A rental firm needs a reception robot that it can hire out to offices, clinics and exhibitions. The robot greets visitors with a recognisable face, shows posters, answers questions on a touch screen, reads identity cards and codes, and takes forehead temperatures. It doesn't drive itself: one person moves it across a building, and two lift it into a van.

Hire is hard use. A unit changes site every week or two, gets bumped and leaned on, is wiped daily with water-based cleaner, and must be repaired between hires. A technician must reach the boards without taking the screens off, and a broken screen mustn't write off the unit.

The maker is a general equipment builder with metal, plastics and electronics shops, and has the usual suppliers of castings, profiles, glass, rubber, timber and finishes.

| Need | Target or limit |
|---|---|
| Volume | 1,200 a year |
| Purchase price | 3,500 euro at most |
| Overall size | 500 wide, 700 deep, 1,600 mm high at most |
| Mass | 50 kg at most |
| Supply | 230 V, 150 W at most |
| Stability in use (IEC 62368-1) | push at the top of 13% of its weight, any direction |
| Stability while moved | 10° tilt, any direction |
| Poster screen, upright | 24 inch or more |
| Touch screen | 13 inch or more, picture between 900 and 1,400 mm high |
| Faces and foreheads | 1.35 to 1.70 m high, 0.5 to 2 m from the robot's face |
| Room | 5 to 35 °C, indoors |
| Must accept | ISO/IEC 7810 ID-1 card (85.6 × 54 mm), C13 mains lead, RJ45, USB A |

---

**What a push does to a tall, narrow machine**

The sensors must look at foreheads, so the robot ends up about 1.45 m tall. Tipping decides the base. The push that tips it, as a share of its weight, is the distance from the centre of mass to the tipping line, divided by the height. Ballast doesn't help, because the test force grows with the weight. For 13% at 1,446 mm I need 188 mm on every side.

Castors alone can't give that. A castor swivelled inward loses its 16 mm trail, and it needs a 42 mm swing radius plus about 9 mm for clearance and skirt. That makes a skirt of 2 × (188 + 16 + 42 + 9) = 510 mm, over the 500 limit. So I keep the wheels at a 307 mm track inside a 411 mm skirt and add four levelling feet, 380 mm apart. They are wound up 20 mm for rolling and down for use. The tipping line is then the rim of the soles, 201.5 mm from the centre of mass: 201.5/1,446 = 13.9%. Forward, over the front wheels, it is 195/1,446 = 13.5%. Both rest on an estimated centre of mass, 573 mm up and 195 mm behind the front wheels' nearest line of contact.

The pieces add up to about 45.5 kg against a nominal 42.5 kg, and I calculate with the heavier figure. At the point of tipping sideways, a rear foot carries about 447 N × 141/205 = 307 N, against a 100 kg rating. Each M8 stud runs in a weld nut under a 3 mm steel angle, so the load presses the nut against the angle. A socket in the stud's tip lets a technician turn it from inside with a long driver.

The four castors carry 40 kg each, which leaves room for one wheel off the ground. The rear pair has brake pedals. I put each castor under a 45 mm high stool so that the base plate clears a foot, and I open the skirt round both rear corners.

**Two angles for two screens**

Two separate screen boxes on a post would be simple, but they leave cables and edges exposed to weekly handling. One flat face with both screens puts the touch screen at the wrong angle. An eye at 1.6 m, standing 0.5 m off, looks down at a touch screen centred at 1,156 mm by atan(444/500) = 42°. The same eye sees a poster centred at 619 mm from 3 to 4 m away at 18 to 14°. So the front is one bent slab, leaning 15° below the knee and 42° above it, 452 mm wide and 52 mm deep.

The poster screen is a 27 inch module on end, the touch screen a 15.6 inch one, both behind 3 mm tempered glass. Between them runs a strip for cards and codes. I make that strip of hard-coated acrylic, because it needs a 1 mm recess for the card, 95 × 55 mm, which can be routed in acrylic but not in tempered glass. The steel behind it is cut away over 170 × 52 mm, to keep it off the reader's coil.

The slab is a separate weldment: a 2 mm face plate with 1.5 mm rims and ledges. It hangs by its top rim on a flange of the tower, then ten M4 screws draw it on from behind. The screws pass slots of 8 × 13 mm under 16 mm washers, because two welded frames won't agree to a millimetre. A broken screen means a slab exchange, and the modules inside are held by corner clamps, not glue.

**A tower that opens from behind**

A moulded tower would look smoother. I'd put its tool at 200,000 euro, or 167 euro a robot over a year's 1,200, nearly 5% of the price limit. Laser-cut and folded steel needs no such tool, and it can be straightened and repainted after a bad hire.

Thickness comes from the mass limit. Each side, with its folded rebate, is about 0.5 m². Going from 1.2 to 2 mm would add 3 kg a side and bring the estimate to nearly 52 kg. So the walls are 1.2 mm DC01, leaning in by 3°. Hat-shaped ribs keep the sides flat, tied to a frame of 20 mm box tube. The base plate and stools are 3 mm S235. Tabs and slots locate most of the pieces for welding, and a fixture holds the rails, ties and ribs. Powder coating follows.

The back has three panels: a low one with the sockets, a 700 mm high door, and a shell above. The main boards share one plate, 190 mm wide, which passes the door opening. The door weighs about 2.8 kg and its hinge line leans about 4°, so it swings shut with 27 N × 0.07 × 0.135 m = 0.26 N m. Two torque hinges of 0.5 N m hold it where it is left. A webbing strap stops it at 110°. With 60 N on the door's lower corner, 308 mm from the hinge line, and the strap pulling 52 mm from it, the strap sees about 355 N, so it ends on 3 mm plates.

**Power, heat and leads**

The 12 V branches draw about 8.5 A, or 102 W. At 85% efficiency that is 120 W from the mains. I buy an enclosed 200 W supply, a filter, and a fused, switched C14 inlet. If two 80 mm fans (64 m³/h each in free air) push 40 m³/h in all through the filter, the air warms by 120/(0.33 × 40) = 9 K. They blow inward through a pad in the door, so that air leaves by the seams and by slots high in the rear shell, and dust doesn't enter there.

Power leads climb one upright and signal leads the other. Those for the head pass two grommets with a 19 mm bore, wide enough for their plugs. Leads to the door are bowed to follow its swing.

**A head that sees**

A steel head would screen the Wi-Fi and 4G antennas, so the head is plastic. At 1,200 a year its small ABS halves can carry their moulds. The flat black faces are laser-cut acrylic, which needs none.

The face cameras sit behind the eyes, 1,300 mm up. With a 59° lens tilted up by 20°, the view runs from 9.5° below level to 49.5° above. At 0.5 m that covers 1,216 to 1,885 mm, and at 2 m it starts at 965 mm.

The thermal camera needs open holes, since acrylic blocks heat radiation. It gets its own pod above the head, which tilts 15° each way on an M5 bolt. A pod of 0.3 kg with a lever of 30 mm needs 0.09 N m to hold. I expect 0.3 to 0.5 N m from the wave washer and nylon faces, still to be measured. A motor would gain nothing, as the pod is set once per site.

**Assembly and service**

The welded, coated tower gets castors, feet, speakers and supply. The slab is fitted out face down, then hung and screwed on. The head is built on the bench and screwed down from inside. Then come the board plate and looms, the door, the port panel and the rear shell. Service runs the other way: the door for boards, the rear shell for the microphone board, the slab for screens.

**Verdicts**

- Volume: not shown. 1,200 a year is about five each working day. Only the moulded, stamped and die-cut pieces need tools of their own, but the welding and assembly hours are still to be worked out.
- Price: not costed; parts and shop hours must be priced before release. Folded steel, laser-cut acrylic and bought modules serve it.
- Size: met, 452 × 603 × 1,446 mm, with the brake pedals trailing rearward; about 1,451 mm high with the pod tilted fully up. The wider skirt will bring the width to 500 mm, the limit, so its tolerance must lie inward.
- Mass: open. The model comes to 45.5 kg by estimate, against 50 kg, but the wider skirt will add to that. Its mass must be worked out, and the first sample is to be weighed.
- Supply: met by calculation, 120 W at 230 V.
- Push in use: missed, since it holds only with the feet down. Then it is 13.4% at worst by calculation, forward with the pod tilted up. A centre of mass about 6 mm further forward would use up that margin, so it is to be tested on the first sample. Counted only to the studs' axes, the sideways figure is 13.1%. With the feet up it is 9.5% and fails, so the hire instructions must demand them down, but only until they touch the floor: lifting the wheels would shorten the stance fore and aft. That costs a door opening at every site, the main price of the narrow skirt. A step that can be forgotten or overdone mustn't decide a fall, so the feet must give way to a skirt of the full 500 mm, narrowed again below the slab, with fixed rear wheels, which have no trail to lose and must stand as far out as it allows. That costs sideways rolling and some of the 4.5 kg in hand; even with the rear wheels only as far out as the front pivots, 250 − 42 − 9 = 199 mm, the tipping line lies about (199 + 199 − 16)/2 = 191 mm to the side, 191/1,451 = 13.2%, to be tested too. Still to be worked out are a base that carries the wheels so far out, the shoulder where the skirt narrows, the brakes and toe room at the rear, and the added mass.
- Tilt while moved: met by calculation, atan(137/573) = 13.4°.
- Screens: met, 27 and 15.6 inch; the touch picture lies from 1,083 to 1,229 mm. Its top is high for a seated visitor, so the software must keep its buttons low in the picture.
- Faces: met for the face cameras. Foreheads: to be tested with the thermal module's lens.
- Room: to be tested at 35 °C with a dusty filter.
- Card, mains lead, RJ45 and USB: met. The 95 × 55 mm recess takes the 85.6 × 54 mm card, the C14 inlet a C13 lead, and the port panel has both sockets.
- Moving and lifting: missing from the model are handles. Two people would take about 23 kg each, so grips must be drawn with the new skirt and tried.
- Bumps and wiping: both to be tested on the first sample, wiping with the firm's cleaner. Membranes cover the microphone holes, but the speaker grilles and the thermal camera's holes are open.
- Repair: met in layout. An opening that ended at the touch module's edge would stop 18 mm below the microphone board's screws, and the board would come out only with the slab off. So the opening in the tower's sheet runs on up through the fold of the flange on which the slab hangs, which keeps 100 mm of fold on either side, and the board comes out by the rear shell. The door's lower corner, far from the strap, is my doubt when someone leans on it at its stop; I'll load the first sample with 60 N.

The model that follows still has the narrow skirt with its feet, and no handles. I won't release it until both are put right.

design.py (build123d, millimetres) builds the pieces and their assembly, and ends with product, the parts list, where each made piece names the folder of its shop programs. Its other words: bodies: what moves as one, the first standing still; joins: how the copies of a body hold; joints: a tree, each at 0 in the pose drawn; flexible: thin and springy; stops: copies that meet at the end of a range; rolls: how it runs on the floor; cables: drawn only; order: each copy with the way it comes from, and how far; show: about six seconds of the product at work; along: threaded on before the wire is fixed; slings: cloth or cord fast to two bodies; in_place: wound, tied or threaded where it sits; yearly: how many are made in a year; spec: the ratings, loads, sizes and flows of such a product; drives: what moves each axis. Part 1 of 4:

FILE: design.py
"""Dual-screen reception kiosk robot: a tapering steel tower on castors, a bent slab with two screens, a moulded head and a sensor pod."""

import functools
import math

from build123d import *


SKIN = 1.5  # sheet of rims, ledges, channels and lugs, and their inside bend radius
THIN = 1.2  # sheet of the tower's walls and the rear panels
SEAM = 0.1  # gap at a welded seam
TAB_L, TONGUE = 30, (4, 10)  # tabs and tongues that locate the pieces for welding, and are dressed flush
M3_CLEAR, M4_CLEAR = 3.4, 4.5
CLINCH = {3: (4.2, 6.3, 1.5), 4: (5.4, 7.9, 2), 6: (8.7, 11, 4)}  # self-clinching nuts: shank, body, height
STANDOFF = {3: 4.2, 4: 7.1}  # self-clinching standoffs: shank
STUD_FOOT, WASHER_M4_T = 1, 0.8  # flange of a weld stud, plain washer

# Tower
FOOT_Z, FOOT_W = 18, 411
FOOT_FRONT, FOOT_REAR = -258, 298
TAPER = 3  # every wall leans in by this
FRONT_R = 45
REAR_R = 20
DECK_Z, DECK_T = 1252, 2
TOP_GAP, TOP_SEAL = 5, (286, 25, 8)  # between the deck's flange and the slab's top rim, and the soft closed-cell foam that fills it
FRONT_WRAP = 100  # the pedestal front reaches this far round each side, so that the seam lies clear of the front wheels' sweep
JAMB_IN, JAMB_DEEP, JAMB_LIP = 40, 16, 60  # rebate folded into each side for the rear panels
TOE_Y, TOE_R = 110, 10  # behind this the skirt is open up to the base plate, for a foot on the brakes from side or rear
GRILLE_X, GRILLE_V, GRILLE_STEP, GRILLE_HOLE = 76.5, 204, 5.7, 2.5
BASE_T, BASE_TAB_Y = 3, FOOT_FRONT + FRONT_WRAP + TAB_L / 2
TUBE, TUBE_R = 20, 3  # frame of box tube
FRAME_X, FRAME_Y, RAIL_Z = 120, 140, (450, 830)
RIB_L, RIB_W, RIB_H, RIB_FOOT, RIB_Y = 280, 26, 12, 13, 65  # hat sections that keep the sides flat
FRAME_TIE = (52, 20)
RIVET_NUT_X, RIVET_NUT_HOLE = 70, 6
GROMMET_X, GROMMET_Y, GROMMET_HOLE, GROMMET_BORE = 65, 204, 25, 19  # the leads pass with their plugs on

# Castors
TRACK = 307
CASTOR_Y = (-190, 240)
WHEEL_D, WHEEL_W = 50, 20
CASTOR_H, CASTOR_PLATE, CASTOR_PITCH, CASTOR_T, HUB = 70, 60, 48, 2, 25
TRAIL = 16  # short, so that the wheels swing 8 clear of the skirt
PEDAL_PIVOT, PEDAL_REACH, PEDAL_TURN = (-TRAIL - 10, -14.5), TRAIL + 49, 15
STOOL = (68, 84, 45)  # lifts the base plate 60 clear of the pedals
TETHER_HOLE, TETHER_Z = 9, 26  # in each leg of a stool, for the M8 bolt of a site's floor tether

# Levelling feet: wound up behind the skirt for rolling, and down to the floor for use, where they widen the stance
STANCE, LEVELLER_Y = 380, (-120, 85)  # across, and between the front wheels' sweep and the toe recess
LEVELLER_LIFT = 20  # of the soles over the floor when wound up; the studs have thread to spare for a hollow in it
LEVELLER_M, LEVELLER_PITCH, LEVELLER_STUD, LEVELLER_KEY = 8, 1.25, 120, (4, 5)  # thread, its length, and width and depth of the socket in its tip
LEVELLER_D, LEVELLER_H, LEVELLER_RIM, LEVELLER_FLATS = 25, 12, 4, 14  # the moulded base
WELD_NUT_FLATS, WELD_NUT_H, WELD_NUT_PILOT, LEVELLER_HOLE = 14, 6.5, (10.4, 0.9), 10.5  # DIN 929 M8 and its hole; the stud's hole in the base plate is as wide
FOOT_BRACKET_W, FOOT_BRACKET_IN, TAB_LEAD = 40, 25, 1  # width, from the stud inward to the back of the leg, chamfer of the tab

# Slab: v runs up each face, from the nose and from the knee
SLAB_W, SLAB_D, SLAB_R = 452, 52, 25
NOSE_Y, NOSE_Z = -298, 274
LOWER_LEAN, LOWER_L = 15, 726
UPPER_LEAN, UPPER_L = 42, 382
KNEE_R = 70
FACE_T = 2
GLASS_W, GLASS_T, GLASS_R, GLASS_GAP, GLASS_EDGE, TAPE_T = 395, 3, 9, 0.5, 0.5, 0.6
DISPLAY_V, DISPLAY_H, DISPLAY_PICTURE = 357, 662, (346, 610)
TOUCH_V, TOUCH_H, TOUCH_PICTURE = 243.5, 228, (346, 196)
STRIP_V, STRIP_H = 79, 60
SCANNER_AT, SCANNER_PANE = (135.5, 77), (47, 25)
SCANNER_CUT = SCANNER_PANE[0] + 2, SCANNER_PANE[1] + 2
SCANNER_IN_STRIP = SCANNER_AT[0], SCANNER_AT[1] - STRIP_V
READER_AT = (-128, STRIP_V)
CARD_RECESS, CARD_RECESS_R = (95, 55, 1), 4  # takes an ISO 7810 ID-1 card, 85.6 x 54
READER_BODY, READER_WINDOW, READER_WINDOW_X = (66, 38, 14), (170, 52), -105  # the long window keeps steel away from the coil and from an ID-1 card
TAIL_X, TAIL_SLOT = -189, (5, 44)  # way for the touch glass's flat lead
MIC_V, MIC_PITCH, MIC_HOLE = 369.5, 36, 2
DISPLAY_SIZE, TOUCH_SIZE = (368, 630, 14), (364, 216, 10)  # 27 and 15.6 inch modules
PANEL_DEPTH, DUST_GASKET_T = 6, 3.5  # of the modules' fronts under the face, and the foam between them and the ledges
CLAMP_T, CLAMP_REACH, CLAMP_EAR, CLAMP_SCREW = 2, 30, 15, 9  # corner clamps of the modules: sheet, and from the corner inward, outward and to the screw
CLAMP_STOP, CLAMP_RELIEF, CLAMP_PLAY = (13, 11), (3, 4), 0.5  # width and height of each stop, width and depth of the notch beside it, its gap to the module
PAD_L, PAD_W, PAD_T = 24, 7, 2  # rubber angles that bear on a module's frame only
LEDGE_W, LEDGE_EAR, LEDGE_END_X = 436, 5, 150  # its ears reach the rims and hold the lugs between them
READER_EAR, EAR_H, EAR_T = 38, 8, 2  # of card reader and scanner
MIC_BOARD, MIC_SCREW_X, MIC_STAND = (136, 14), MIC_PITCH, 4
MIC_GASKET, MIC_GASKET_T, MIC_BORE, MEMBRANE_T = 12, 5, 3, 0.3  # in a hole of the ledge, a ring of closed-cell foam presses a membrane onto the back of the face plate
LUG_X, LUG_W, LUG_LEG, LOWER_LUGS, UPPER_LUGS = 211, 30, 22, (110, 357, 640), (80, 338)
BACK_GAP, NOSE_GAP = 3, 4  # round the slab back, inside the rims: room for what two weldments stray from the knee, on which the slab seats
HANGER_W, HANGER_TIP = 390, 14  # flange of the slab back on which the top rim hangs until the screws draw it up, and its tip's depth under the face
SLAB_SLOT, SLAB_WASHER_D, SLAB_WASHER_T = (8, 13), 16, 1.2  # an M4 has 2 each way across and 3 along, and BACK_GAP more while the slab hangs
BACK_TABS = 560, 230  # of the sides in the slab back, on the lower and the upper face

# Rear panels: v runs up the back from the foot
PANEL_GAP, PAN_DEEP = 1.5, 13
PORT_V, DOOR_V, SHELL_V = (102, 191), (193, 893), (895, 1232.5)
SILL_V, LINTEL_V, SILL_W, SILL_H = 191, 895, 22, 16  # channels that close the door's frame
PANEL_SCREW_IN, PANEL_SCREW_V = 51, (123, 167, 930, 1200)
HINGE_V, HINGE_L, HINGE_T, HINGE_KNUCKLE, HINGE_HOLES, DOOR_OPENS = (318, 768), 40, 5, 11, (25, 25), 110
HINGE_PIN_D, HINGE_SPLIT, M4_SINK = 5, 24.8, 8.96
LOCK_V, LOCK_IN, LOCK_D, LOCK_FLATS, LOCK_L, LOCK_SQUARE, CAM_T, STRIKE_T = 540, 87, 19, 16, 20, 7, 3, 3
STRIKE_L, STRIKE_FLAT, STRIKE_RAMP = 60, 8, 2  # its ramps draw the door onto the seal over 30 degrees of the key
LOCK_PLATE, STRAP_PLATE, DOUBLER_T = (56, 56), (90, 20), 3  # doublers inside the door; a second strap plate lies under the lintel, on the hinges' jamb
STRAP_ARMS, STRAP_W, STRAP_T = (84, 130), 16, 1.2  # from the hinges to its studs on frame and door
STRAP_V = LINTEL_V - (SILL_W + STRAP_PLATE[1]) / 2 - SEAM  # above the electronics plate
DOOR_RIB_L, DOOR_RIB_X = 440, -33  # a hat section under the strap plate, so that the door doesn't twist at its stop
CLIP_X, CLIP_V = 104, (385, 425)  # for the fan leads
FAN_X, FAN_S, FAN_T, FAN_PITCH, GUARD_WIRE = 43, 80, 25, 71.5, 1.6  # they blow in through the filter, so that air only leaves by the seams
INTAKE_V, OUTLET_V, VENT_SLOT, VENT_PITCH, VENT_SLOTS = 265, 1100, (32, 5), (37, 8), (4, 11)
FILTER_PAD = (180, 100, 10)
SEAL_W, SEAL_T, SEAL_OUT = 8, 4.5, 1  # soft foam, squeezed by a third; it stands out this far round the door's flanges
PORTS_V, INLET_X, NETWORK_X, USB_X, INLET_CUT, INLET_EAR, SOCKET_EAR = 146, -70, 70, 20, (27.5, 47.5), 20, 14
NETWORK_CUT, USB_CUT = (16, 14), (15, 8)

# Electrics
SUPPLY_AT, SUPPLY_SIZE, SUPPLY_HOLES = (0, -20), (215, 115, 30), (150, 50)
SUPPLY_PLATE, SUPPLY_EAR, SUPPLY_PILOT = (70, 170, 3), 70, 8.2  # the heads of the screws under it drop into pilot holes of the base plate
MAINS_FILTER_AT, MAINS_FILTER_EAR = (65, 170), 27
BASE_STUDS = [(30, 235, 0), (15, 150, -90), (-60, 215, 180), (120, 192, -90)]  # earth for inlet, supply, port panel and slab
JAMB_STUD_V, LINTEL_STUD_X = 560, 70  # earth for door and rear shell
SLAB_STUD, DOOR_STUD, PORT_STUD, SHELL_STUD = (0, 75), (87, 680), (112, 170), (60, 980)
SPEAKER_GASKET_T = 4
PLATE_W, PLATE_H, BOARD_T, BOARD_STAND = 190, 404, 1.6, 8
# boards on the electronics plate: middle, size, screw holes
COMPUTER = (0, 116), (146, 102), [(x, y) for x in (-68, 68) for y in (-46, 46)]
USB_HUB = (38, 25), (96, 40), [(-43, 0), (43, 0)]
AMPLIFIER = (-54, 25), (60, 40), [(-25, 0), (25, 0)]
BACKLIGHT = (0, -35), (110, 30), [(-50, 0), (50, 0)]
POWER_BOARD = (0, -120), (130, 70), [(x, y) for x in (-59, 59) for y in (-29, 29)]
BOARDS = COMPUTER, USB_HUB, AMPLIFIER, BACKLIGHT, POWER_BOARD
# their sockets
COMPUTER_PLUGS = {"display": (-38, 43), "touch": (-10, 43), "microphones": (12, 43), "wifi": (32, 43), "mobile": (48, 43),
                  "power": (-52, -43), "sound": (-34, -43), "dim": (-16, -43), "control": (2, -43), "hub": (22, -43), "network": (46, -43)}
HUB_PLUGS = {"computer": (-28, 12), "touch": (-12, 12), "reader": (4, 12), "scanner": (20, 12), "face": (28, 0), "pinhole": (8, 0),
             "pod": (-12, 0), "power": (-28, -12), "port": (20, -12)}
AMPLIFIER_PLUGS = {"sound": (12, 12), "power": (12, -12), "left": (-12, 12), "right": (-12, -12)}
BACKLIGHT_PLUGS = {"power": (5, -7), "lamps": (-32, 7), "dim": (-8, 7)}
POWER_PLUGS = {"computer": (-42, 27), "amplifier": (-21, 27), "backlight": (0, 27), "hub": (21, 27), "control": (12, -27),
               "supply": (-40, -25), "left eye": (-14, -27), "right eye": (1, -27), "left fan": (27, -27), "right fan": (42, -27), "thermistor": (38, 27)}
SOCKET_H = 8
TIE_Z, LOOM_D = (245, 350, 500, 880, 1030), 10

# Head and pod: a quarter outline is (half width, height, side radius, corner radius, crown radius)
HEAD_QUARTER = (131, 96.5, 179, 57.5, 484)
POD_UPPER, POD_LOWER = (82, 52, 77, 36.5, 495), (82, 34.5, 196, 26.5, 590)
POD_Z = 1394  # its widest line
NECK_Y = 192
HEAD_FRONT, HEAD_REAR, HEAD_BACK_R = 34, 39, 20
POD_FRONT, POD_REAR, POD_BACK_R = 36, 30, 18
WALL, DRAFT, FLOOR_DRAFT, LIP_H, LIP_T = 2.5, 2, 0.7, 2, 1.2
HEAD_RIM, POD_RIM, RIM_R, BEAD_IN, BEAD_W = 3.5, 3.3, 1, 12.5, 1.8
ACRYLIC_T, PLAY = 2, 0.2
EYE_X, EYE_Y, EYE_OD, EYE_ID = 51, 48, 61, 46
WINDOW_PLAY = 0.5  # each eye window is glued in last, centred on its lens
LENS_D, PINHOLE_D, DOT_D, DOT_R = 17, 3, 3.2, 17.5
CAMERA_TILT, CAMERA_REACH = 20, 25  # each camera looks up through the middle of its eye from a seat this far behind it, and sees from 1220 to 1880 high at 0.5 m
CAMERA_TAB, TAB_RELIEF, WING_Y, WING_RIM = (34, 12), 2.5, (8, 66), 10  # the seat's width and its height over the lens, the slot round it, and the frame that it is lanced from
EYE_BOARD_D, EYE_BOARD_BORE, EYE_BOARD_Z, EYE_SCREW_R, EYE_BOSS_D, EYE_PLUG = 79, 25, 24, 35, 4.8, (0, 26)
APERTURE_W, APERTURE_R, APERTURE_PITCH, APERTURE_Y = 12, 4, 37.5, 4.5
SENSOR_RECESS = (95, 20, 0.5)
HEAD_SCREWS = [(x, y) for x in (-100, 100) for y in (20, 60)]
POD_SCREWS = [(x, y) for x in (-45, 45) for y in (-15, 29)]
HEAD_BOSSES, POD_BOSSES = [(-100, 40), (100, 40)], [(x, y) for x in (-58, 58) for y in (-10, 20)]
HEAD_WEB, POD_WEB, POD_BRACKET_T = 18, 18, 3  # front faces of the brackets
BRACKET_W, BRACKET_T, FOOT_SCREWS = 80, 2, [(x, y) for x in (-32, 32) for y in (3, 22)]
CAMERA_SCREW_X, SENSOR_SCREW_X, SENSOR_PLUG_X = 13, 25, 41
LOCATING_HOLE = 3.1  # for the screws of the head front
PILOT, SMALL_PILOT, ROOT_R = 2.3, 1.75, 0.8  # bosses for thread-forming screws
NECK_Z, NECK_WALL, NECK_SCREW_X, NECK_GRIP = 1340, 2.2, 21, 9
NECK_ROWS = [(0, 69.3, 36.6), (7, 68.7, 36), (21.5, 49.5, 31)]  # height, width, depth
POD_OPENING = (62, 43)
POST, POST_TOP = (30, 20), 1386  # a channel, open to the rear, through which the pod's lead passes with its plug on
PIVOT_Z, PIVOT_HOLE, STOP_R, STOP_D, POD_AIM, WASHER_T = 1371, 5.2, 11, 3, 15, 1
BUSH_D, BUSH_L, STOP_SLOT, STOP_L, WAVE_T, WAVE_GAP = 8, 5, 3.8, 40, 0.5, 0.6
FRICTION_BUSH_D = 7
POST_HOLES = (PIVOT_Z, BUSH_D + PLAY, 2 * BRACKET_T), (PIVOT_Z, PIVOT_HOLE, POST[0]), (PIVOT_Z + STOP_R, STOP_D, POST[0])  # height, size, depth from the right

# Rivet nut, ring terminal and loudspeaker, as sold
RIVET_NUT_D = 4  # thread
RIVET_NUT_BODY = 5.9  # body diameter
RIVET_NUT_HEAD = 9  # head diameter
RIVET_NUT_HT = 1  # head thickness
RIVET_NUT_L = 11  # whole length before setting
RIVET_NUT_TL = 4.5  # threaded length, at the far end
RIVET_NUT_NECK = 4.7  # bore of the thin-walled neck
RING_TERMINAL_HOLE = 4.3  # hole in the ring
RING_TERMINAL_B = 8.5  # ring's outer diameter
RING_TERMINAL_T = 0.8  # ring thickness
RING_TERMINAL_F = 7.8  # from the stud's axis to the sleeve
RING_TERMINAL_H = 10.5  # sleeve length
RING_TERMINAL_BARREL = 4.0  # barrel's outer diameter; its bore is BARREL - 2 T
RING_TERMINAL_BARRELL = 4.8  # barrel length
RING_TERMINAL_SLEEVE = 4.9  # sleeve diameter before crimping
SPEAKER_FRAME_W = 52  # frame's width, both ways
SPEAKER_FRAME_DEEP = 32  # depth behind the flange
SPEAKER_FRAME_CUT = 48  # cut-out
SPEAKER_FRAME_PITCH = 42  # between the screw holes, both ways
SPEAKER_FRAME_HOLE = 3.4  # screw hole
SPEAKER_FRAME_TRAY = 18  # basket depth
SPEAKER_FRAME_MAG = 40  # magnet diameter
SPEAKER_FRAME_MAG_T = 8  # magnet thickness
SPEAKER_FRAME_MAG_ID = 20  # magnet's hole
SPEAKER_FRAME_PLATE = 3  # thickness of each steel plate at the magnet


def sin(degrees):
    return math.sin(math.radians(degrees))


def cos(degrees):
    return math.cos(math.radians(degrees))


def tan(degrees):
    return math.tan(math.radians(degrees))


def leaning(origin, lean):
    """A plane that faces the visitor and leans back: x across, y up the slope, z outward."""
    return Plane(origin, x_dir=(1, 0, 0), z_dir=(0, -cos(lean), sin(lean)))


LOWER = leaning((0, NOSE_Y, NOSE_Z), LOWER_LEAN)
UPPER = leaning(LOWER.from_local_coords((0, LOWER_L, 0)), UPPER_LEAN)
KNEE = leaning(UPPER.origin, (LOWER_LEAN + UPPER_LEAN) / 2)
FRONT = leaning((0, FOOT_FRONT, FOOT_Z), TAPER)
HEAD = leaning((0, NECK_Y, DECK_Z), 0)
POD = leaning((0, NECK_Y, POD_Z), 0)
BACK = Plane((0, FOOT_REAR, FOOT_Z), x_dir=(-1, 0, 0), z_dir=(0, cos(TAPER), sin(TAPER)))
BASE_Z = CASTOR_H + STOOL[2] + BASE_T
BASE = Plane.XY.offset(BASE_Z)
FOOT_BRACKET_Z = LEVELLER_LIFT + LEVELLER_H + WELD_NUT_H
PLATE = Plane((0, FRAME_Y + TUBE / 2 + RIVET_NUT_HT + SKIN, sum(RAIL_Z) / 2), x_dir=(-1, 0, 0), z_dir=(0, 1, 0))
PIVOT = Plane((0, NECK_Y, PIVOT_Z), x_dir=(0, 1, 0), z_dir=(1, 0, 0))
SLANT = math.degrees(math.atan(sin(TAPER)))  # of the back's edges, in its own plane
HINGE_SIDE, LOCK_SIDE = 1, -1
HINGE_IN = JAMB_IN + PANEL_GAP / 2
LEDGE_BACK = FACE_T + SKIN
POST_FOOT = DECK_Z + BRACKET_T
UP, DOWN = (Align.CENTER, Align.CENTER, Align.MIN), (Align.CENTER, Align.CENTER, Align.MAX)


def on(plane, x=0, y=0, z=0, flip=False, turn=0):
    """A place on a plane; flip turns the piece's z into it."""
    return plane.location * Location((x, y, z), (0, 180 * flip, turn))


def jamb(side, inset, v):
    """A place on the back, inset from one of its slanted edges and square to that edge."""
    return Location((side * FOOT_W / 2, 0, 0), (0, 0, side * SLANT)) * Location((-side * inset, v, 0))


def at_jamb(side, inset, v, z=0, flip=False, turn=0):
    return on(Plane(BACK.location * jamb(side, inset, v)), 0, 0, z, flip, turn)


def grid(dx, dy, about=(0, 0)):
    return [(about[0] + i * dx / 2, about[1] + j * dy / 2) for i in (-1, 1) for j in (-1, 1)]


def pair(dx, about=(0, 0)):
    return [(about[0] - dx, about[1]), (about[0] + dx, about[1])]


def plus(a, b):
    return a[0] + b[0], a[1] + b[1]


CASTORS = [(x, y) for y in CASTOR_Y for x in (-TRACK / 2, TRACK / 2)]
CASTOR_BOLTS = [p for castor in CASTORS for p in grid(CASTOR_PITCH, CASTOR_PITCH, castor)]
STOOL_TABS = [(x, y + k * (STOOL[1] - BASE_T) / 2) for x, y in CASTORS for k in (-1, 1)]
LEVELLERS = [p for y in LEVELLER_Y for p in pair(STANCE / 2, (0, y))]
FOOT_BRACKET_TABS = [p for y in LEVELLER_Y for p in pair((STANCE + BASE_T) / 2 - FOOT_BRACKET_IN, (0, y))]
SUPPLY_BOLTS = grid(*SUPPLY_HOLES[::-1], SUPPLY_AT)
SUPPLY_PLATE_BOLTS = pair(SUPPLY_EAR, SUPPLY_AT)
MAINS_FILTER_BOLTS = pair(MAINS_FILTER_EAR, MAINS_FILTER_AT)
GRILLES = pair(GRILLE_X, (0, GRILLE_V))
SPEAKER_STUDS = [p for grille in GRILLES for p in grid(SPEAKER_FRAME_PITCH, SPEAKER_FRAME_PITCH, grille)]
FANS = pair(FAN_X, (0, INTAKE_V))
FAN_BOLTS = [p for fan in FANS for p in grid(FAN_PITCH, FAN_PITCH, fan)]
PANEL_BOLTS = [(side, PANEL_SCREW_IN, v) for v in PANEL_SCREW_V for side in (HINGE_SIDE, LOCK_SIDE)]
FRAME_LEAF_BOLTS, DOOR_LEAF_BOLTS = ([(HINGE_SIDE, HINGE_IN + way * HINGE_HOLES[0] / 2, v + k * HINGE_HOLES[1] / 2) for v in HINGE_V for k in (-1, 1)] for way in (-1, 1))
INLET_BOLTS = pair(INLET_EAR, (INLET_X, PORTS_V))
SOCKET_BOLTS = [p for x in (NETWORK_X, USB_X) for p in pair(SOCKET_EAR, (x, PORTS_V))]
LUGS = [(face, side, v) for face, vs in ((LOWER, LOWER_LUGS), (UPPER, UPPER_LUGS)) for v in vs for side in (-1, 1)]
DISPLAY_POSTS, TOUCH_POSTS = (grid(size[0] + 2 * CLAMP_SCREW, size[1] + 2 * CLAMP_SCREW, (0, v)) for size, v in ((DISPLAY_SIZE, DISPLAY_V), (TOUCH_SIZE, TOUCH_V)))
READER_POSTS = [(x, v + k * READER_EAR) for x, v in (READER_AT, SCANNER_AT) for k in (-1, 1)]
MIC_POSTS = pair(MIC_SCREW_X, (0, MIC_V))
MICS = [(k - 1.5) * MIC_PITCH for k in range(4)]
PLATE_BOLTS = grid(2 * RIVET_NUT_X, RAIL_Z[1] - RAIL_Z[0])
BOARD_POSTS = [plus(middle, hole) for middle, _, holes in BOARDS for hole in holes]
EYES = pair(EYE_X, (0, EYE_Y))
EYE_BOARD_HOLES = [(EYE_SCREW_R * cos(a), EYE_SCREW_R * sin(a)) for a in (30, 150, 270)]
EYE_SCREWS = [plus(eye, hole) for eye in EYES for hole in EYE_BOARD_HOLES]
CAMERA_SEATS = [leaning((x, ACRYLIC_T / 2 - HEAD_FRONT, y), CAMERA_TILT).offset(-CAMERA_REACH) for x, y in EYES]  # on the head bracket
APERTURES = [(k * APERTURE_PITCH, APERTURE_Y) for k in (-1, 0, 1)]


# Sections and outlines

def bent(points, t=SKIN, radii=None):
    """Section of a bent sheet. The points run along one skin, the metal lies to their left, and radii are the inside ones."""
    points = [Vector(p) for p in points]
    ways = [(b - a).normalized() for a, b in zip(points, points[1:])]
    lefts = [Vector(-w.Y, w.X) for w in ways]
    with BuildSketch() as section:
        with BuildLine():
            for depth in (0, t):
                last = points[0] + lefts[0] * depth
                for k, radius in enumerate(radii or [t] * (len(points) - 2)):
                    hand = math.copysign(1, ways[k].cross(ways[k + 1]).Z)
                    reach = radius + t if hand > 0 else -radius
                    centre = points[k + 1] + (lefts[k] + lefts[k + 1]) * (reach / (1 + lefts[k].dot(lefts[k + 1])))
                    arc = [centre - n * (reach - depth) for n in (lefts[k], (lefts[k] + lefts[k + 1]).normalized(), lefts[k + 1])]
                    if (arc[0] - last).length > 1e-6:
                        Line(last, arc[0])
                    ThreePointArc(*arc)
                    last = arc[2]
                if (points[-1] + lefts[-1] * depth - last).length > 1e-6:
                    Line(last, points[-1] + lefts[-1] * depth)
            Line(points[0], points[0] + lefts[0] * t)
            Line(points[-1], points[-1] + lefts[-1] * t)
        make_face()
    return section.sketch


def slab_section(depth, t, low=0, high=UPPER_L):
    """Side view of a layer of the slab, from depth to depth + t under the face."""
    knee = LOWER_L - depth * tan((UPPER_LEAN - LOWER_LEAN) / 2)
    line = [UPPER.from_local_coords((0, high, -depth)), LOWER.from_local_coords((0, knee, -depth)), LOWER.from_local_coords((0, low, -depth))]
    return Plane.YZ * bent([(p.Y, p.Z) for p in line], t, [KNEE_R - depth - t])


def slab_room():
    """Side view of all that the tower leaves free for the slab and the deck's flange."""
    return slab_section(-300, 300 + SLAB_D + SEAM, -400, UPPER_L + TOP_GAP + DECK_T + SEAM)


def beside_upper(v, depth):
    """A point in the side view of the slab's upper face."""
    point = UPPER.from_local_coords((0, v, -depth))
    return point.Y, point.Z


def quarter(sizes, inset):
    """Three tangent arcs from the widest point to the crown, each as start, middle and end."""
    half, high, side_r, corner_r, crown_r = sizes
    side, crown = Vector(half - side_r, 0), Vector(0, high - crown_r)
    span, p, q = (crown - side).length, side_r - corner_r, crown_r - corner_r
    way, along = (crown - side) / span, (p * p - q * q + span * span) / (2 * span)
    corner = side + way * along + Vector(-way.Y, way.X) * math.sqrt(p * p - along * along)
    a, b = (math.degrees(math.atan2((corner - c).Y, (corner - c).X)) for c in (side, crown))
    return [[c + Vector(cos(k), sin(k)) * (r - inset) for k in (k0, (k0 + k1) / 2, k1)]
            for c, r, k0, k1 in ((side, side_r, 0, a), (corner, corner_r, a, b), (crown, crown_r, b, 180 - b))]


def oval(outline, inset=0, z=0):
    """Front view of head or pod, inset from its skin."""
    with BuildSketch(Plane.XY.offset(z)) as shape:
        with BuildLine():
            for sizes, up in zip(outline, (1, -1)):
                side, corner, crown = quarter(sizes, inset)
                for arc, hand in ((side, 1), (corner, 1), (crown, 1), (corner, -1), (side, -1)):
                    ThreePointArc(*[(hand * p.X, up * p.Y) for p in arc])
        make_face()
    return shape.sketch


HEAD_OUTLINE, POD_OUTLINE = (HEAD_QUARTER, HEAD_QUARTER), (POD_UPPER, POD_LOWER)


def tower_half_width(z):
    return FOOT_W / 2 - (z - FOOT_Z) * tan(TAPER)


def jamb_x(v, inset):
    """How far from the middle of the back a line lies that is inset from its edge."""
    return FOOT_W / 2 - v * sin(TAPER) - inset / cos(SLANT)


def between_jambs(low, high, inset):
    return [Vector(side * jamb_x(v, inset), v) for side, v in ((1, low), (1, high), (-1, high), (-1, low))]


def drill(places, d, depth=None):
    """Holes in the piece under construction."""
    with Locations(*places):
        Hole(d / 2, depth)


# Tower

def make_base_plate():
    """Fits inside the skirt; its tabs enter the walls, and the sides stand on its wider rear end."""
    skin = (BASE_Z - FOOT_Z) * tan(TAPER)
    inset = skin + THIN / cos(TAPER) + SEAM
    with BuildPart() as plate:
        with BuildSketch() as outline:
            with Locations((0, FOOT_FRONT + inset)):
                Rectangle(FOOT_W - 2 * inset, TOE_Y + SEAM - FOOT_FRONT - inset, align=(Align.CENTER, Align.MIN))
            with Locations((0, TOE_Y + SEAM)):
                Rectangle(FOOT_W - 2 * skin, FOOT_REAR - skin - TOE_Y - SEAM, align=(Align.CENTER, Align.MIN))
            fillet(outline.vertices().group_by(Axis.Y)[0], FRONT_R - 1)
            fillet(outline.vertices().group_by(Axis.Y)[-1], REAR_R)
            with Locations((0, BASE_TAB_Y)):
                Rectangle(FOOT_W - 2 * skin, TAB_L)
            with Locations(*STOOL_TABS):
                Rectangle(TAB_L + 2 * SEAM, BASE_T + 2 * SEAM, mode=Mode.SUBTRACT)
            with Locations(*FOOT_BRACKET_TABS):
                Rectangle(BASE_T + 2 * SEAM, TAB_L + 2 * SEAM, mode=Mode.SUBTRACT)
            with Locations(*pair(FRAME_X, (0, FRAME_Y))):
                RectangleRounded(TUBE + 2 * SEAM, TUBE + 2 * SEAM, TUBE_R, mode=Mode.SUBTRACT)
        extrude(amount=-BASE_T)
        drill(MAINS_FILTER_BOLTS + SUPPLY_PLATE_BOLTS, CLINCH[4][0])
        drill(SUPPLY_BOLTS, SUPPLY_PILOT)
        drill(LEVELLERS, LEVELLER_HOLE)
    return plate.part


def make_castor_stool():
    """A channel under the base plate, with a tab on each leg."""
    wide, half, high = STOOL[0], STOOL[1] / 2, STOOL[2]
    with BuildPart() as stool:
        extrude(Plane.YZ * bent([(-half, high + BASE_T), (-half, 0), (half, 0), (half, high + BASE_T)], BASE_T), amount=wide / 2, both=True)
        with Locations(*[(x, 0, high) for x, _ in pair((TAB_L + wide) / 2)]):
            Box(wide, STOOL[1], BASE_T, align=UP, mode=Mode.SUBTRACT)
        drill(grid(CASTOR_PITCH, CASTOR_PITCH), CLINCH[6][0])
        drill([on(Plane.XZ, 0, TETHER_Z)], TETHER_HOLE)
    return stool.part


def make_foot_bracket():
    """An angle for a levelling foot: its leg has a tab in the base plate, and its floor butts against the skirt."""
    high = BASE_Z - FOOT_BRACKET_Z
    skirt = tower_half_width(FOOT_BRACKET_Z + BASE_T) - THIN / cos(TAPER) - SEAM - STANCE / 2
    with BuildPart() as bracket:
        extrude(Plane.XZ * bent([(-FOOT_BRACKET_IN, high), (-FOOT_BRACKET_IN, 0), (skirt, 0)], BASE_T), amount=FOOT_BRACKET_W / 2, both=True)
        with Locations(*[(-FOOT_BRACKET_IN, y, high) for y, _ in pair((TAB_L + FOOT_BRACKET_W) / 2)]):
            Box(4 * BASE_T, FOOT_BRACKET_W, BASE_T, align=DOWN, mode=Mode.SUBTRACT)
        chamfer(bracket.edges().filter_by(Axis.X).group_by(Axis.Z)[-1], TAB_LEAD)
        drill([(0, 0)], LEVELLER_HOLE)
    return bracket.part


def base_tab_room():
    """The notch for the base plate's tabs, across the seam between pedestal front and sides."""
    with BuildPart() as room:
        with Locations((0, BASE_TAB_Y, BASE_Z - BASE_T / 2)):
            Box(FOOT_W, TAB_L + 2 * SEAM, BASE_T + 2 * SEAM)
    return room.part


def make_pedestal_front():
    with BuildPart() as skin:
        with BuildSketch(Plane.XY.offset(FOOT_Z)):
            with Locations((0, (FOOT_FRONT + FOOT_REAR) / 2)):
                Rectangle(FOOT_W, FOOT_REAR - FOOT_FRONT)
        extrude(amount=LOWER_L, taper=TAPER)
        fillet(skin.edges().filter_by(lambda e: e.length > LOWER_L and e.center().Y < 0), FRONT_R)
        split(bisect_by=FRONT.offset(-FRONT_WRAP))
        extrude(slab_room(), amount=SLAB_W, both=True, mode=Mode.SUBTRACT)
    walls = skin.faces().filter_by(lambda f: abs(f.normal_at().Z - sin(TAPER)) < 0.03)
    with BuildPart() as front:
        thicken(walls, amount=-THIN)
        with BuildSketch(FRONT):
            with Locations(*GRILLES):
                Circle(GRILLE_HOLE / 2)
                for ring in (1, 2, 3):
                    with PolarLocations(ring * GRILLE_STEP, 6 * ring, start_angle=90):
                        Circle(GRILLE_HOLE / 2)
        extrude(amount=2 * SKIN, both=True, mode=Mode.SUBTRACT)
        add(base_tab_room(), mode=Mode.SUBTRACT)
    return front.part


@functools.cache
def side_wall():
    """One side of the tower with its rear corner and the rebate for the rear panels."""
    edge = Plane(at_jamb(HINGE_SIDE, 0, 0))
    across = Plane(edge.origin - edge.y_dir * 100, x_dir=edge.x_dir, z_dir=-edge.y_dir)
    forward = edge.y_dir.cross(Vector(-cos(TAPER), 0, sin(TAPER))) * (FOOT_REAR - FOOT_FRONT)
    line = [(forward.dot(edge.x_dir), forward.dot(edge.z_dir)), (0, 0), (-JAMB_IN, 0), (-JAMB_IN, -JAMB_DEEP), (-JAMB_LIP, -JAMB_DEEP)]
    with BuildPart() as side:
        extrude(across * bent(line, THIN, [REAR_R - THIN, THIN, THIN]), amount=DECK_Z + 200, dir=edge.y_dir)
        with BuildSketch(Plane.YZ) as outline:  # from the skirt's edge and the toe recess up to the deck
            top, toe, far = DECK_Z - DECK_T - SEAM, BASE_Z + SEAM, 2 * FOOT_REAR
            Polygon((-far, FOOT_Z), (TOE_Y, FOOT_Z), (TOE_Y, toe), (far, toe), (far, top), (-far, top), align=None)
            fillet(outline.vertices().group_by(Axis.Y)[0].sort_by(Axis.X)[-1], TOE_R)
        extrude(amount=FOOT_W, both=True, mode=Mode.INTERSECT)
        split(bisect_by=FRONT.offset(-FRONT_WRAP - SEAM), keep=Keep.BOTTOM)
        with BuildPart(mode=Mode.SUBTRACT):
            extrude(slab_room(), amount=SLAB_W, both=True)
            with Locations(*[on(face, 0, v, -SLAB_D) for face, v in zip((LOWER, UPPER), BACK_TABS)]):
                Box(SLAB_W, TAB_L, 2 * THIN, mode=Mode.SUBTRACT)
        fillet(side.edges().group_by(Axis.Z)[-1].sort_by(Axis.Y)[0], DECK_T)  # lies in the deck's fold
        add(base_tab_room(), mode=Mode.SUBTRACT)
        with Locations(*[on(BACK, HINGE_SIDE * jamb_x(v, JAMB_LIP), v, -JAMB_DEEP) for v in (SILL_V, LINTEL_V)]):
            Box(2 * (TONGUE[0] + SEAM), TONGUE[1] + 2 * SEAM, 4 * THIN, mode=Mode.SUBTRACT)
        drill([at_jamb(*p, -JAMB_DEEP) for p in PANEL_BOLTS if p[0] == HINGE_SIDE], STANDOFF[4], 2 * SKIN)
    return side.part


def make_left_side():
    with BuildPart() as side:
        add(side_wall())
        drill([at_jamb(*p) for p in FRAME_LEAF_BOLTS], CLINCH[4][0], 2 * SKIN)
    return side.part


def make_right_side():
    with BuildPart() as side:
        mirror(side_wall(), about=Plane.YZ)
    return side.part


def make_slab_back():
    inset, depth, hanger = SKIN + BACK_GAP, SLAB_D - THIN, UPPER_L - SKIN - BACK_GAP - THIN
    with BuildPart() as back:
        extrude(slab_section(depth, THIN, SKIN + NOSE_GAP, hanger - THIN), amount=SLAB_W / 2 - inset, both=True)
        fillet(back.edges().filter_by(lambda e: abs(e.length - THIN) < 0.01), SLAB_R - inset)
        fold = [beside_upper(hanger, HANGER_TIP), beside_upper(hanger, depth), beside_upper(hanger - THIN, depth)]
        extrude(Plane.YZ * bent(fold, THIN), amount=HANGER_W / 2, both=True)
        chamfer(back.edges().filter_by(lambda e: abs(e.length - THIN) < 0.01).group_by(Axis.Z)[-1], 10)  # leads the rim on
        for face, size, v in ((LOWER, (250, 580), DISPLAY_V), (UPPER, (190, 340), 222), (UPPER, (288, 104), STRIP_V)):  # ways for cables and air, and to the screws of readers and microphones; the middle one runs through the hanger's fold
            with BuildSketch(face.offset(-SLAB_D)):
                with Locations((0, v)):
                    RectangleRounded(*size, 15)
            extrude(amount=2 * SKIN, both=True, mode=Mode.SUBTRACT)
        for face, lean, v in zip((LOWER, UPPER), (LOWER_LEAN, UPPER_LEAN), BACK_TABS):  # slots for the sides' tabs, long enough to take them aslant
            x = tower_half_width(face.from_local_coords((0, v, THIN / 2 - SLAB_D)).Z) - THIN / 2
            with Locations(*[on(face, side * x, v, -SLAB_D, turn=side * TAPER * cos(lean)) for side in (-1, 1)]):
                Box(THIN + 4 * SEAM, TAB_L + 2 * SEAM + 2 * THIN * tan(UPPER_LEAN - lean), 4 * THIN, mode=Mode.SUBTRACT)
        for face, lugs in ((LOWER, LOWER_LUGS), (UPPER, UPPER_LUGS)):
            with BuildSketch(face.offset(-SLAB_D)):
                with Locations(*[p for v in lugs for p in pair(LUG_X, (0, v - BACK_GAP / 2))]):
                    SlotOverall(*SLAB_SLOT[::-1], rotation=90)
            extrude(amount=2 * SKIN, both=True, mode=Mode.SUBTRACT)
    return back.part


def make_deck():
    """Its front edge is folded back along the slab's top rim, and closes the tower there."""
    rear = FOOT_REAR - (DECK_Z - FOOT_Z) * tan(TAPER)
    y, z = beside_upper(UPPER_L + TOP_GAP, SLAB_D)
    nose = y - (DECK_Z - z) / tan(UPPER_LEAN)
    with BuildPart() as deck:
        extrude(Plane.YZ * bent([(rear, 0), (nose, 0), (y, z - DECK_Z)], DECK_T), amount=tower_half_width(DECK_Z), both=True)
        fillet(deck.edges().filter_by(Axis.Z).group_by(Axis.Y)[-1], REAR_R)
        drill(pair(GROMMET_X, (0, GROMMET_Y)), GROMMET_HOLE, DECK_T)
        drill([(x, NECK_Y + y) for x, y in FOOT_SCREWS], M4_CLEAR + 0.5, DECK_T)
    return deck.part


def box_tube(w, h):
    with BuildSketch() as section:
        RectangleRounded(w, h, TUBE_R)
        RectangleRounded(w - 2 * SKIN, h - 2 * SKIN, TUBE_R - SKIN, mode=Mode.SUBTRACT)
    return section.sketch


BEHIND_SLAB = UPPER.from_local_coords((0, 0, -SLAB_D - SEAM))
UPRIGHT_L = BEHIND_SLAB.Z + (FRAME_Y - BEHIND_SLAB.Y) / tan(UPPER_LEAN) - BASE_Z + BASE_T
RAIL_L = 2 * (FRAME_X - SEAM) - TUBE


def make_upright():
    """Stands in its hole of the base plate, flush with the underside, where it drains and vents."""
    with BuildPart() as upright:
        extrude(box_tube(TUBE, TUBE), amount=UPRIGHT_L + TUBE)
        split(bisect_by=leaning((0, 0, UPRIGHT_L), UPPER_LEAN), keep=Keep.BOTTOM)
    return upright.part


def make_rail():
    with BuildPart() as rail:
        extrude(Plane.YZ * box_tube(TUBE, TUBE), amount=RAIL_L / 2, both=True)
        drill([Location((x, TUBE / 2, 0), (-90, 0, 0)) for x in (-RIVET_NUT_X, RIVET_NUT_X)], RIVET_NUT_HOLE, 2 * SKIN)
    return rail.part


def hat(wide, high, foot, t):
    """A hat section with its feet on y = 0; wide and high are inside."""
    half = wide / 2
    return bent([(-half - foot, 0), (-half, 0), (-half, high), (half, high), (half, 0), (half + foot, 0)], t)


def hat_rib(long):
    with BuildPart() as rib:
        extrude(Plane.YZ * hat(RIB_W, RIB_H - THIN, RIB_FOOT, THIN), amount=long / 2, both=True)
    return rib.part


def make_side_rib():
    return hat_rib(RIB_L)


def make_frame_tie():
    """Laps onto an upright and butts against a rib."""
    long, half = FRAME_TIE[0], FRAME_TIE[1] / 2
    with BuildPart() as tie:
        with BuildSketch():
            Polygon((-long, -half), (half * tan(TAPER), -half), (-half * tan(TAPER), half), (-long, half), align=None)
        extrude(amount=BASE_T)
    return tie.part


def cross_channel(v):
    """Butts between the lips of the two jambs, flush with their faces, with a tongue in each."""
    half = SILL_W / 2
    with BuildPart() as channel:
        extrude(Plane.YZ * bent([(v + half, -SILL_H), (v + half, 0), (v - half, 0), (v - half, -SILL_H)]), amount=FOOT_W / 2, both=True)
        with BuildSketch():
            Polygon(*between_jambs(v - SILL_W, v + SILL_W, JAMB_LIP + SEAM), align=None)
        extrude(amount=2 * SILL_H, both=True, mode=Mode.INTERSECT)
        with Locations(*pair(jamb_x(v, JAMB_LIP), (0, v))):
            Box(2 * TONGUE[0], TONGUE[1], SKIN, align=DOWN)
    return channel.part


def make_sill():
    return cross_channel(SILL_V)


def make_lintel():
    return cross_channel(LINTEL_V)


def make_strike():
    with BuildPart() as strike:
        with BuildSketch():
            RectangleRounded(2 * (JAMB_LIP - PANEL_SCREW_IN), STRIKE_L, 2)
        extrude(amount=-STRIKE_T)
        with BuildSketch(Plane.YZ):
            Polygon((-STRIKE_L / 2, STRIKE_RAMP - STRIKE_T), (-STRIKE_FLAT / 2, -STRIKE_T), (STRIKE_FLAT / 2, -STRIKE_T), (STRIKE_L / 2, STRIKE_RAMP - STRIKE_T), (STRIKE_L / 2, 0), (-STRIKE_L / 2, 0), align=None)
        extrude(amount=JAMB_LIP, both=True, mode=Mode.INTERSECT)
    return strike.part


# Slab

GLASSES = (LOWER, DISPLAY_V, DISPLAY_H), (UPPER, TOUCH_V, TOUCH_H), (UPPER, STRIP_V, STRIP_H)

def make_face_plate():
    with BuildPart() as plate:
        extrude(slab_section(0, FACE_T), amount=SLAB_W / 2, both=True)
        fillet(plate.edges().filter_by(lambda e: abs(e.length - FACE_T) < 0.01), SLAB_R)
        for face, v, high in GLASSES:
            with BuildSketch(face):
                with Locations((0, v)):
                    RectangleRounded(GLASS_W + 2 * GLASS_GAP, high + 2 * GLASS_GAP, GLASS_R + GLASS_GAP)
            extrude(amount=2 * FACE_T, both=True, mode=Mode.SUBTRACT)
        drill([on(UPPER, x, MIC_V) for x in MICS], MIC_HOLE, 2 * FACE_T)
    return plate.part


def rim(face, middle, hand):
    """A U of strip behind the face plate's edge, from one end of the slab to the knee."""
    with BuildPart() as band:
        with BuildSketch(face):
            with Locations((0, middle)):
                RectangleRounded(SLAB_W, 2 * LOWER_L + 200, SLAB_R)
                RectangleRounded(SLAB_W - 2 * SKIN, 2 * (LOWER_L - SKIN) + 200, SLAB_R - SKIN, mode=Mode.SUBTRACT)
        extrude(amount=-2 * SLAB_D)
        split(bisect_by=Plane(KNEE.origin + KNEE.y_dir * hand * SEAM / 2, z_dir=KNEE.y_dir * hand))
        extrude(slab_section(FACE_T, SLAB_D - FACE_T, -10, UPPER_L + 10), amount=SLAB_W, both=True, mode=Mode.INTERSECT)
    return band.part


def make_lower_rim():
    return rim(LOWER, LOWER_L + 100, -1)


def make_upper_rim():
    return rim(UPPER, UPPER_L - LOWER_L - 100, 1)


def ledge_ears(lugs, end):
    """Ears that locate a rim: a notched one at each lug, and two at the end of the slab."""
    reach = SLAB_W / 2 - SKIN - SEAM
    with BuildSketch() as tabs:
        with Locations(*[p for v in lugs for p in pair(reach - LEDGE_EAR, (0, v))]):
            Rectangle(2 * LEDGE_EAR, LUG_W + 2 * LEDGE_EAR)
        with Locations(*[p for v in lugs for p in pair(reach, (0, v))]):
            Rectangle(2 * SKIN, LUG_W + 2 * SEAM, mode=Mode.SUBTRACT)
        with Locations(*pair(LEDGE_END_X, (0, end))):
            Rectangle(TAB_L, 2 * LEDGE_EAR)
    return tabs.sketch


def make_display_ledge():
    ears = ledge_ears(LOWER_LUGS, SKIN + SEAM + LEDGE_EAR)
    with BuildPart() as ledge:
        with BuildSketch():
            add(ears)
            with Locations((0, DISPLAY_V)):
                RectangleRounded(LEDGE_W, DISPLAY_H + 34, 18)
                RectangleRounded(DISPLAY_PICTURE[0] + 4, DISPLAY_PICTURE[1] + 4, 2, mode=Mode.SUBTRACT)
        extrude(amount=-SKIN)
        drill(DISPLAY_POSTS, STANDOFF[4])
    return ledge.part


def make_touch_ledge():
    low, high = STRIP_V - STRIP_H / 2 - 17, MIC_V + MIC_GASKET / 2 + 2.5
    ears = ledge_ears(UPPER_LUGS, UPPER_L - SKIN - SEAM - LEDGE_EAR)
    with BuildPart() as ledge:
        with BuildSketch():
            add(ears)
            with Locations((0, low)):
                RectangleRounded(LEDGE_W, high - low, 18, align=(Align.CENTER, Align.MIN))
            for middle, size in (((0, TOUCH_V), plus(TOUCH_PICTURE, (4, 4))), ((READER_WINDOW_X, STRIP_V), READER_WINDOW), (SCANNER_AT, SCANNER_CUT), ((TAIL_X, TOUCH_V), TAIL_SLOT)):
                with Locations(middle):
                    RectangleRounded(*size, 2, mode=Mode.SUBTRACT)
        extrude(amount=-SKIN)
        drill(TOUCH_POSTS, STANDOFF[4])
        drill(READER_POSTS + MIC_POSTS, STANDOFF[3])
        drill([(x, MIC_V) for x in MICS], MIC_GASKET + 1)
    return ledge.part


def make_slab_lug():
    """Its long leg lies on the rim and stands on the face plate, in a notch of the ledge."""
    wall = SLAB_W / 2 - SKIN - LUG_X
    with BuildPart() as lug:
        extrude(Plane.XZ * bent([(wall - LUG_LEG, 0), (wall, 0), (wall, SLAB_D - THIN - FACE_T - SEAM)]), amount=LUG_W / 2, both=True)
        drill([(0, 0)], CLINCH[4][0])
    return lug.part


def make_panel_clamp():
    """Takes a corner of an LCD module, which lies at the origin, between two stops, and presses its frame onto the gasket."""
    fold, notch = CLAMP_PLAY - CLAMP_T, CLAMP_STOP[0] + CLAMP_RELIEF[0] / 2 - CLAMP_REACH
    with BuildPart() as clamp:
        with BuildSketch():
            for low, high in ((-CLAMP_REACH, fold), (notch, CLAMP_EAR)):  # seat, ear
                with Locations((low, low)):
                    Rectangle(high - low, high - low, align=Align.MIN)
            for middle, turn in (((CLAMP_EAR, notch), 0), ((notch, CLAMP_EAR), 90)):
                with Locations(middle):
                    SlotOverall(2 * (CLAMP_EAR + CLAMP_RELIEF[1]), CLAMP_RELIEF[0], rotation=turn, mode=Mode.SUBTRACT)
        extrude(amount=-CLAMP_T)
        stop = bent([(CLAMP_PLAY, CLAMP_STOP[1]), (CLAMP_PLAY, 0), (fold, 0)], CLAMP_T)
        extrude(Plane.XZ.offset(CLAMP_REACH) * stop, amount=CLAMP_STOP[0], dir=(0, 1, 0))
        extrude(Plane.YZ.offset(-CLAMP_REACH) * stop, amount=CLAMP_STOP[0], dir=(1, 0, 0))
        drill([(CLAMP_SCREW, CLAMP_SCREW)], M4_CLEAR + 0.5)
    return clamp.part


def make_clamp_pad():
    with BuildPart() as pad:
        with BuildSketch():
            Rectangle(PAD_L, PAD_W, align=Align.MAX)
            Rectangle(PAD_W, PAD_L, align=Align.MAX)
            fillet(vertices(), 1)
        extrude(amount=PAD_T)
    return pad.part


def glass_tape(high, windows):
    """Black foam tape that bonds a glass to its ledge."""
    with BuildPart() as tape:
        with BuildSketch():
            RectangleRounded(GLASS_W, high, GLASS_R)
            for middle, size in windows:
                with Locations(middle):
                    RectangleRounded(*size, 1, mode=Mode.SUBTRACT)
        extrude(amount=TAPE_T)
    return tape.part


def make_display_tape():
    return glass_tape(DISPLAY_H, [((0, 0), DISPLAY_PICTURE)])


def make_touch_tape():
    return glass_tape(TOUCH_H, [((0, 0), TOUCH_PICTURE), ((TAIL_X, 0), TAIL_SLOT)])


def make_reader_tape():
    return glass_tape(STRIP_H, [(SCANNER_IN_STRIP, SCANNER_PANE)])


def make_reader_glass():
    """Hard-coated acrylic, with a recess in which a card lies over the reader."""
    with BuildPart() as strip:
        add(make_glass(STRIP_H))
        with BuildSketch(Plane.XY.offset(GLASS_T)):
            with Locations((READER_AT[0], 0)):
                RectangleRounded(*CARD_RECESS[:2], CARD_RECESS_R)
        extrude(amount=-CARD_RECESS[2], mode=Mode.SUBTRACT)
    return strip.part


def dust_gasket(size, picture):
    """A foam frame on a module's border, which keeps dust from between picture and glass."""
    with BuildPart() as gasket:
        with BuildSketch():
            RectangleRounded(size[0] - 1, size[1] - 1, 2)
            RectangleRounded(*plus(picture, (5, 5)), 1, mode=Mode.SUBTRACT)
        extrude(amount=DUST_GASKET_T)
    return gasket.part


def make_display_gasket():
    return dust_gasket(DISPLAY_SIZE, DISPLAY_PICTURE)


def make_touch_gasket():
    return dust_gasket(TOUCH_SIZE, TOUCH_PICTURE)


def make_top_seal():
    """On the top rim, under the deck's flange: what is spilt runs off its ends, outside the tower."""
    with BuildPart() as seal:
        with BuildSketch():
            RectangleRounded(*TOP_SEAL[:2], 1)
        extrude(amount=TOP_SEAL[2])
    return seal.part


def make_acoustic_membrane():
    """Lets sound through, and keeps cleaner and dust off the microphone's port."""
    with BuildPart() as membrane:
        Cylinder(MIC_GASKET / 2, MEMBRANE_T, align=UP)
    return membrane.part


def make_microphone_gasket():
    with BuildPart() as gasket:
        Cylinder(MIC_GASKET / 2, MIC_GASKET_T, align=UP)
        drill([(0, 0)], MIC_BORE)
    return gasket.part


def make_microphone_board():
    with BuildPart() as board:
        with BuildSketch():
            RectangleRounded(*MIC_BOARD, 2)
        extrude(amount=BOARD_T)
        drill(pair(MIC_SCREW_X), 3.2)
        drill([(x, 0) for x in MICS], 0.5)  # sound ports
    return board.part


# Rear panels

def pan(span):
    """A rear panel between two heights, with its four edges folded in."""
    bend = 2 * THIN
    corners = between_jambs(span[0] + bend, span[1] - bend, JAMB_IN + PANEL_GAP + bend)
    with BuildPart() as panel:
        with BuildSketch():
            Polygon(*corners, align=None)
        extrude(amount=-THIN)
        for a, b in zip(corners, corners[1:] + corners[:1]):
            way = (b - a).normalized()
            across = Plane(a + way * THIN, x_dir=(way.Y, -way.X, 0), z_dir=-way)
            extrude(across * bent([(bend, -PAN_DEEP), (bend, 0), (0, 0)], THIN), amount=(b - a).length - 2 * THIN, dir=way)
    return panel.part


def make_port_panel():
    with BuildPart() as panel:
        add(pan(PORT_V))
        with BuildSketch():
            for x, size in ((INLET_X, INLET_CUT), (NETWORK_X, NETWORK_CUT), (USB_X, USB_CUT)):  # IEC 60320 C14, RJ45, USB A
                with Locations((x, PORTS_V)):
                    RectangleRounded(*size, 1)
        extrude(amount=-THIN, mode=Mode.SUBTRACT)
        drill(INLET_BOLTS, CLINCH[3][0])
        drill(SOCKET_BOLTS, M3_CLEAR)
        drill([jamb(*p) for p in PANEL_BOLTS[:4]], M4_CLEAR + 1)
    return panel.part


def vent(v):
    with BuildSketch() as slots:
        with Locations((0, v)):
            with GridLocations(*VENT_PITCH, *VENT_SLOTS):
                SlotOverall(*VENT_SLOT)
    return slots.sketch


def make_rear_shell():
    with BuildPart() as shell:
        add(pan(SHELL_V))
        extrude(vent(OUTLET_V), amount=-THIN, mode=Mode.SUBTRACT)
        drill([jamb(*p) for p in PANEL_BOLTS[4:]], M4_CLEAR + 1)
    return shell.part


def make_door():
    with BuildPart() as door:
        add(pan(DOOR_V))
        with BuildSketch():
            with Locations(jamb(LOCK_SIDE, LOCK_IN, LOCK_V)):  # standard 19 mm cam lock hole
                Circle(LOCK_D / 2 + 0.1)
                Rectangle(2 * LOCK_D, LOCK_FLATS + 0.2, mode=Mode.INTERSECT)
        extrude(amount=-THIN, mode=Mode.SUBTRACT)
        extrude(vent(INTAKE_V), amount=-THIN, mode=Mode.SUBTRACT)
        drill([jamb(*p) for p in DOOR_LEAF_BOLTS], CLINCH[4][0])
    return door.part


def make_door_rib():
    return hat_rib(DOOR_RIB_L)


def make_lock_plate():
    with BuildPart() as plate:
        with BuildSketch():
            RectangleRounded(*LOCK_PLATE, 5)
        extrude(amount=-DOUBLER_T)
        drill([(0, 0)], LOCK_D + 1)
    return plate.part


def make_strap_plate():
    with BuildPart() as plate:
        with BuildSketch():
            RectangleRounded(*STRAP_PLATE, 3)
        extrude(amount=-DOUBLER_T)
    return plate.part


def make_filter_holder():
    """A pocket for the pad, open at the top, with the fans on its back."""
    half, high, deep = FILTER_PAD[0] / 2 + 2, FILTER_PAD[1], FILTER_PAD[2]
    with BuildPart() as holder:
        extrude(Plane.XZ * hat(2 * half, deep, 16, THIN), amount=high / 2 - 2 * THIN, both=True)
        shelf = [(-high / 2, 0.5), (-high / 2, deep), (2 * THIN - high / 2, deep)]
        extrude(Plane.YZ * bent(shelf, THIN), amount=half - 8, both=True)
        with BuildSketch(Plane.XY.offset(deep)):
            with Locations(*pair(FAN_X)):
                Circle(FAN_S / 2 - 2)
                Rectangle(FAN_S, 4, mode=Mode.SUBTRACT)  # bars keep the pad off the rotor
                Rectangle(4, FAN_S, mode=Mode.SUBTRACT)
        extrude(amount=THIN, mode=Mode.SUBTRACT)
        drill([(x, v - INTAKE_V) for x, v in FAN_BOLTS], 4)
    return holder.part


def make_filter_pad():
    with BuildPart() as pad:
        with BuildSketch():
            RectangleRounded(*FILTER_PAD[:2], 3)
        extrude(amount=FILTER_PAD[2])
    return pad.part


def make_door_seal():
    with BuildPart() as seal:
        with BuildSketch():
            for inset, mode in ((-SEAL_OUT, Mode.ADD), (SEAL_W - SEAL_OUT, Mode.SUBTRACT)):
                Polygon(*between_jambs(DOOR_V[0] + inset, DOOR_V[1] - inset, JAMB_IN + PANEL_GAP + inset), align=None, mode=mode)
        extrude(amount=SEAL_T)
    return seal.part


# Electrics

def make_electronics_plate():
    half = PLATE_W / 2
    with BuildPart() as plate:
        extrude(Plane.XZ * bent([(-half, 10), (-half, -SKIN), (half, -SKIN), (half, 10)]), amount=PLATE_H / 2, both=True)
        drill(PLATE_BOLTS, M4_CLEAR + 1.5)
        drill(BOARD_POSTS, STANDOFF[3])
    return plate.part


def make_supply_plate():
    """Screwed under the supply on the bench, and to the base plate from above."""
    with BuildPart() as plate:
        with BuildSketch():
            RectangleRounded(*SUPPLY_PLATE[:2], 5)
            SlotCenterToCenter(2 * SUPPLY_EAR, 20)
        extrude(amount=SUPPLY_PLATE[2])
        drill(grid(*SUPPLY_HOLES[::-1]), M4_CLEAR)
        drill(pair(SUPPLY_EAR), M4_CLEAR + 1)
    return plate.part


def make_power_board():
    with BuildPart() as board:
        with BuildSketch():
            RectangleRounded(*POWER_BOARD[1], 3)
        extrude(amount=BOARD_T)
        drill(POWER_BOARD[2], 3.2)
    return board.part


def make_speaker_gasket():
    with BuildPart() as gasket:
        with BuildSketch():
            RectangleRounded(62, 62, 6)
        extrude(amount=SPEAKER_GASKET_T)
        drill([(0, 0)], 46)
        drill(grid(SPEAKER_FRAME_PITCH, SPEAKER_FRAME_PITCH), 5)
    return gasket.part


# Head and pod: x across, y up, z toward the visitor, the halves part at z = 0

@functools.cache
def hull(outline, depth, inset=0, end_r=0):
    """The solid form of a half, from the parting to z = depth; with inset, the room inside it."""
    with BuildPart() as body:
        loft([oval(outline, inset), oval(outline, inset + abs(depth) * tan(DRAFT), depth)], ruled=True)
        if end_r:
            fillet(body.edges().group_by(Axis.Z)[-1 if depth > 0 else 0], end_r)
    return body.part


def front_room(outline, depth):
    return hull(outline, depth - ACRYLIC_T - WALL, WALL, WALL / 4)


def rear_room(outline, depth, back_r):
    return hull(outline, WALL - depth, WALL, back_r - WALL)


def peg(places, z0, z1, d0, draft=1):
    """Round posts from z0 to z1, d0 across at z0 and thinner beyond."""
    d1 = d0 - 2 * abs(z1 - z0) * tan(draft)
    with BuildPart() as pegs:
        with Locations(*[(x, y, min(z0, z1)) for x, y in places]):
            Cone(*((d0 / 2, d1 / 2) if z1 > z0 else (d1 / 2, d0 / 2)), abs(z1 - z0), align=UP)
    return pegs.part


def tower_cores(screws, depth):
    """The screw towers of a front half are hollow from the front, under the face."""
    return peg(screws, depth, 10, 5)


def screw_wells(screws, depth):
    return peg(screws, -depth - 1, -WALL, 8.4)


def front_half(outline, depth, rim_w, screws, bosses, web):
    inside = depth - ACRYLIC_T - WALL
    with BuildPart() as half:
        add(hull(outline, depth, 0, RIM_R))
        add(front_room(outline, depth), mode=Mode.SUBTRACT)
        extrude(oval(outline, rim_w, depth), amount=-ACRYLIC_T, mode=Mode.SUBTRACT)  # rebate for the face
        extrude(oval(outline, WALL - LIP_T - PLAY / 2), amount=LIP_H + PLAY, mode=Mode.SUBTRACT)  # step for the rear half's lip
        add(peg(screws, inside + 1, 0, 8.4))
        add(peg(bosses, inside + 1, web, 6.4))
        fillet(half.edges().filter_by(GeomType.CIRCLE).filter_by(lambda e: e.is_closed and abs(e.center().Z - inside) < 0.01), ROOT_R)
        add(tower_cores(screws, depth), mode=Mode.SUBTRACT)
        add(peg(screws, 0, 10, PILOT, 0.5), mode=Mode.SUBTRACT)
        add(peg(bosses, web, inside - 1, PILOT, 0.5), mode=Mode.SUBTRACT)
    return half.part


def rear_half(outline, depth, back_r, screws):
    with BuildPart() as half:
        add(hull(outline, -depth, 0, back_r))
        with BuildPart(mode=Mode.SUBTRACT):
            add(rear_room(outline, depth, back_r))
            add(peg(screws, -depth, 0, 12.4), mode=Mode.SUBTRACT)
        extrude(oval(outline, WALL - LIP_T) - oval(outline, WALL), amount=LIP_H)
        add(screw_wells(screws, depth), mode=Mode.SUBTRACT)
        drill(screws, M3_CLEAR)
    return half.part
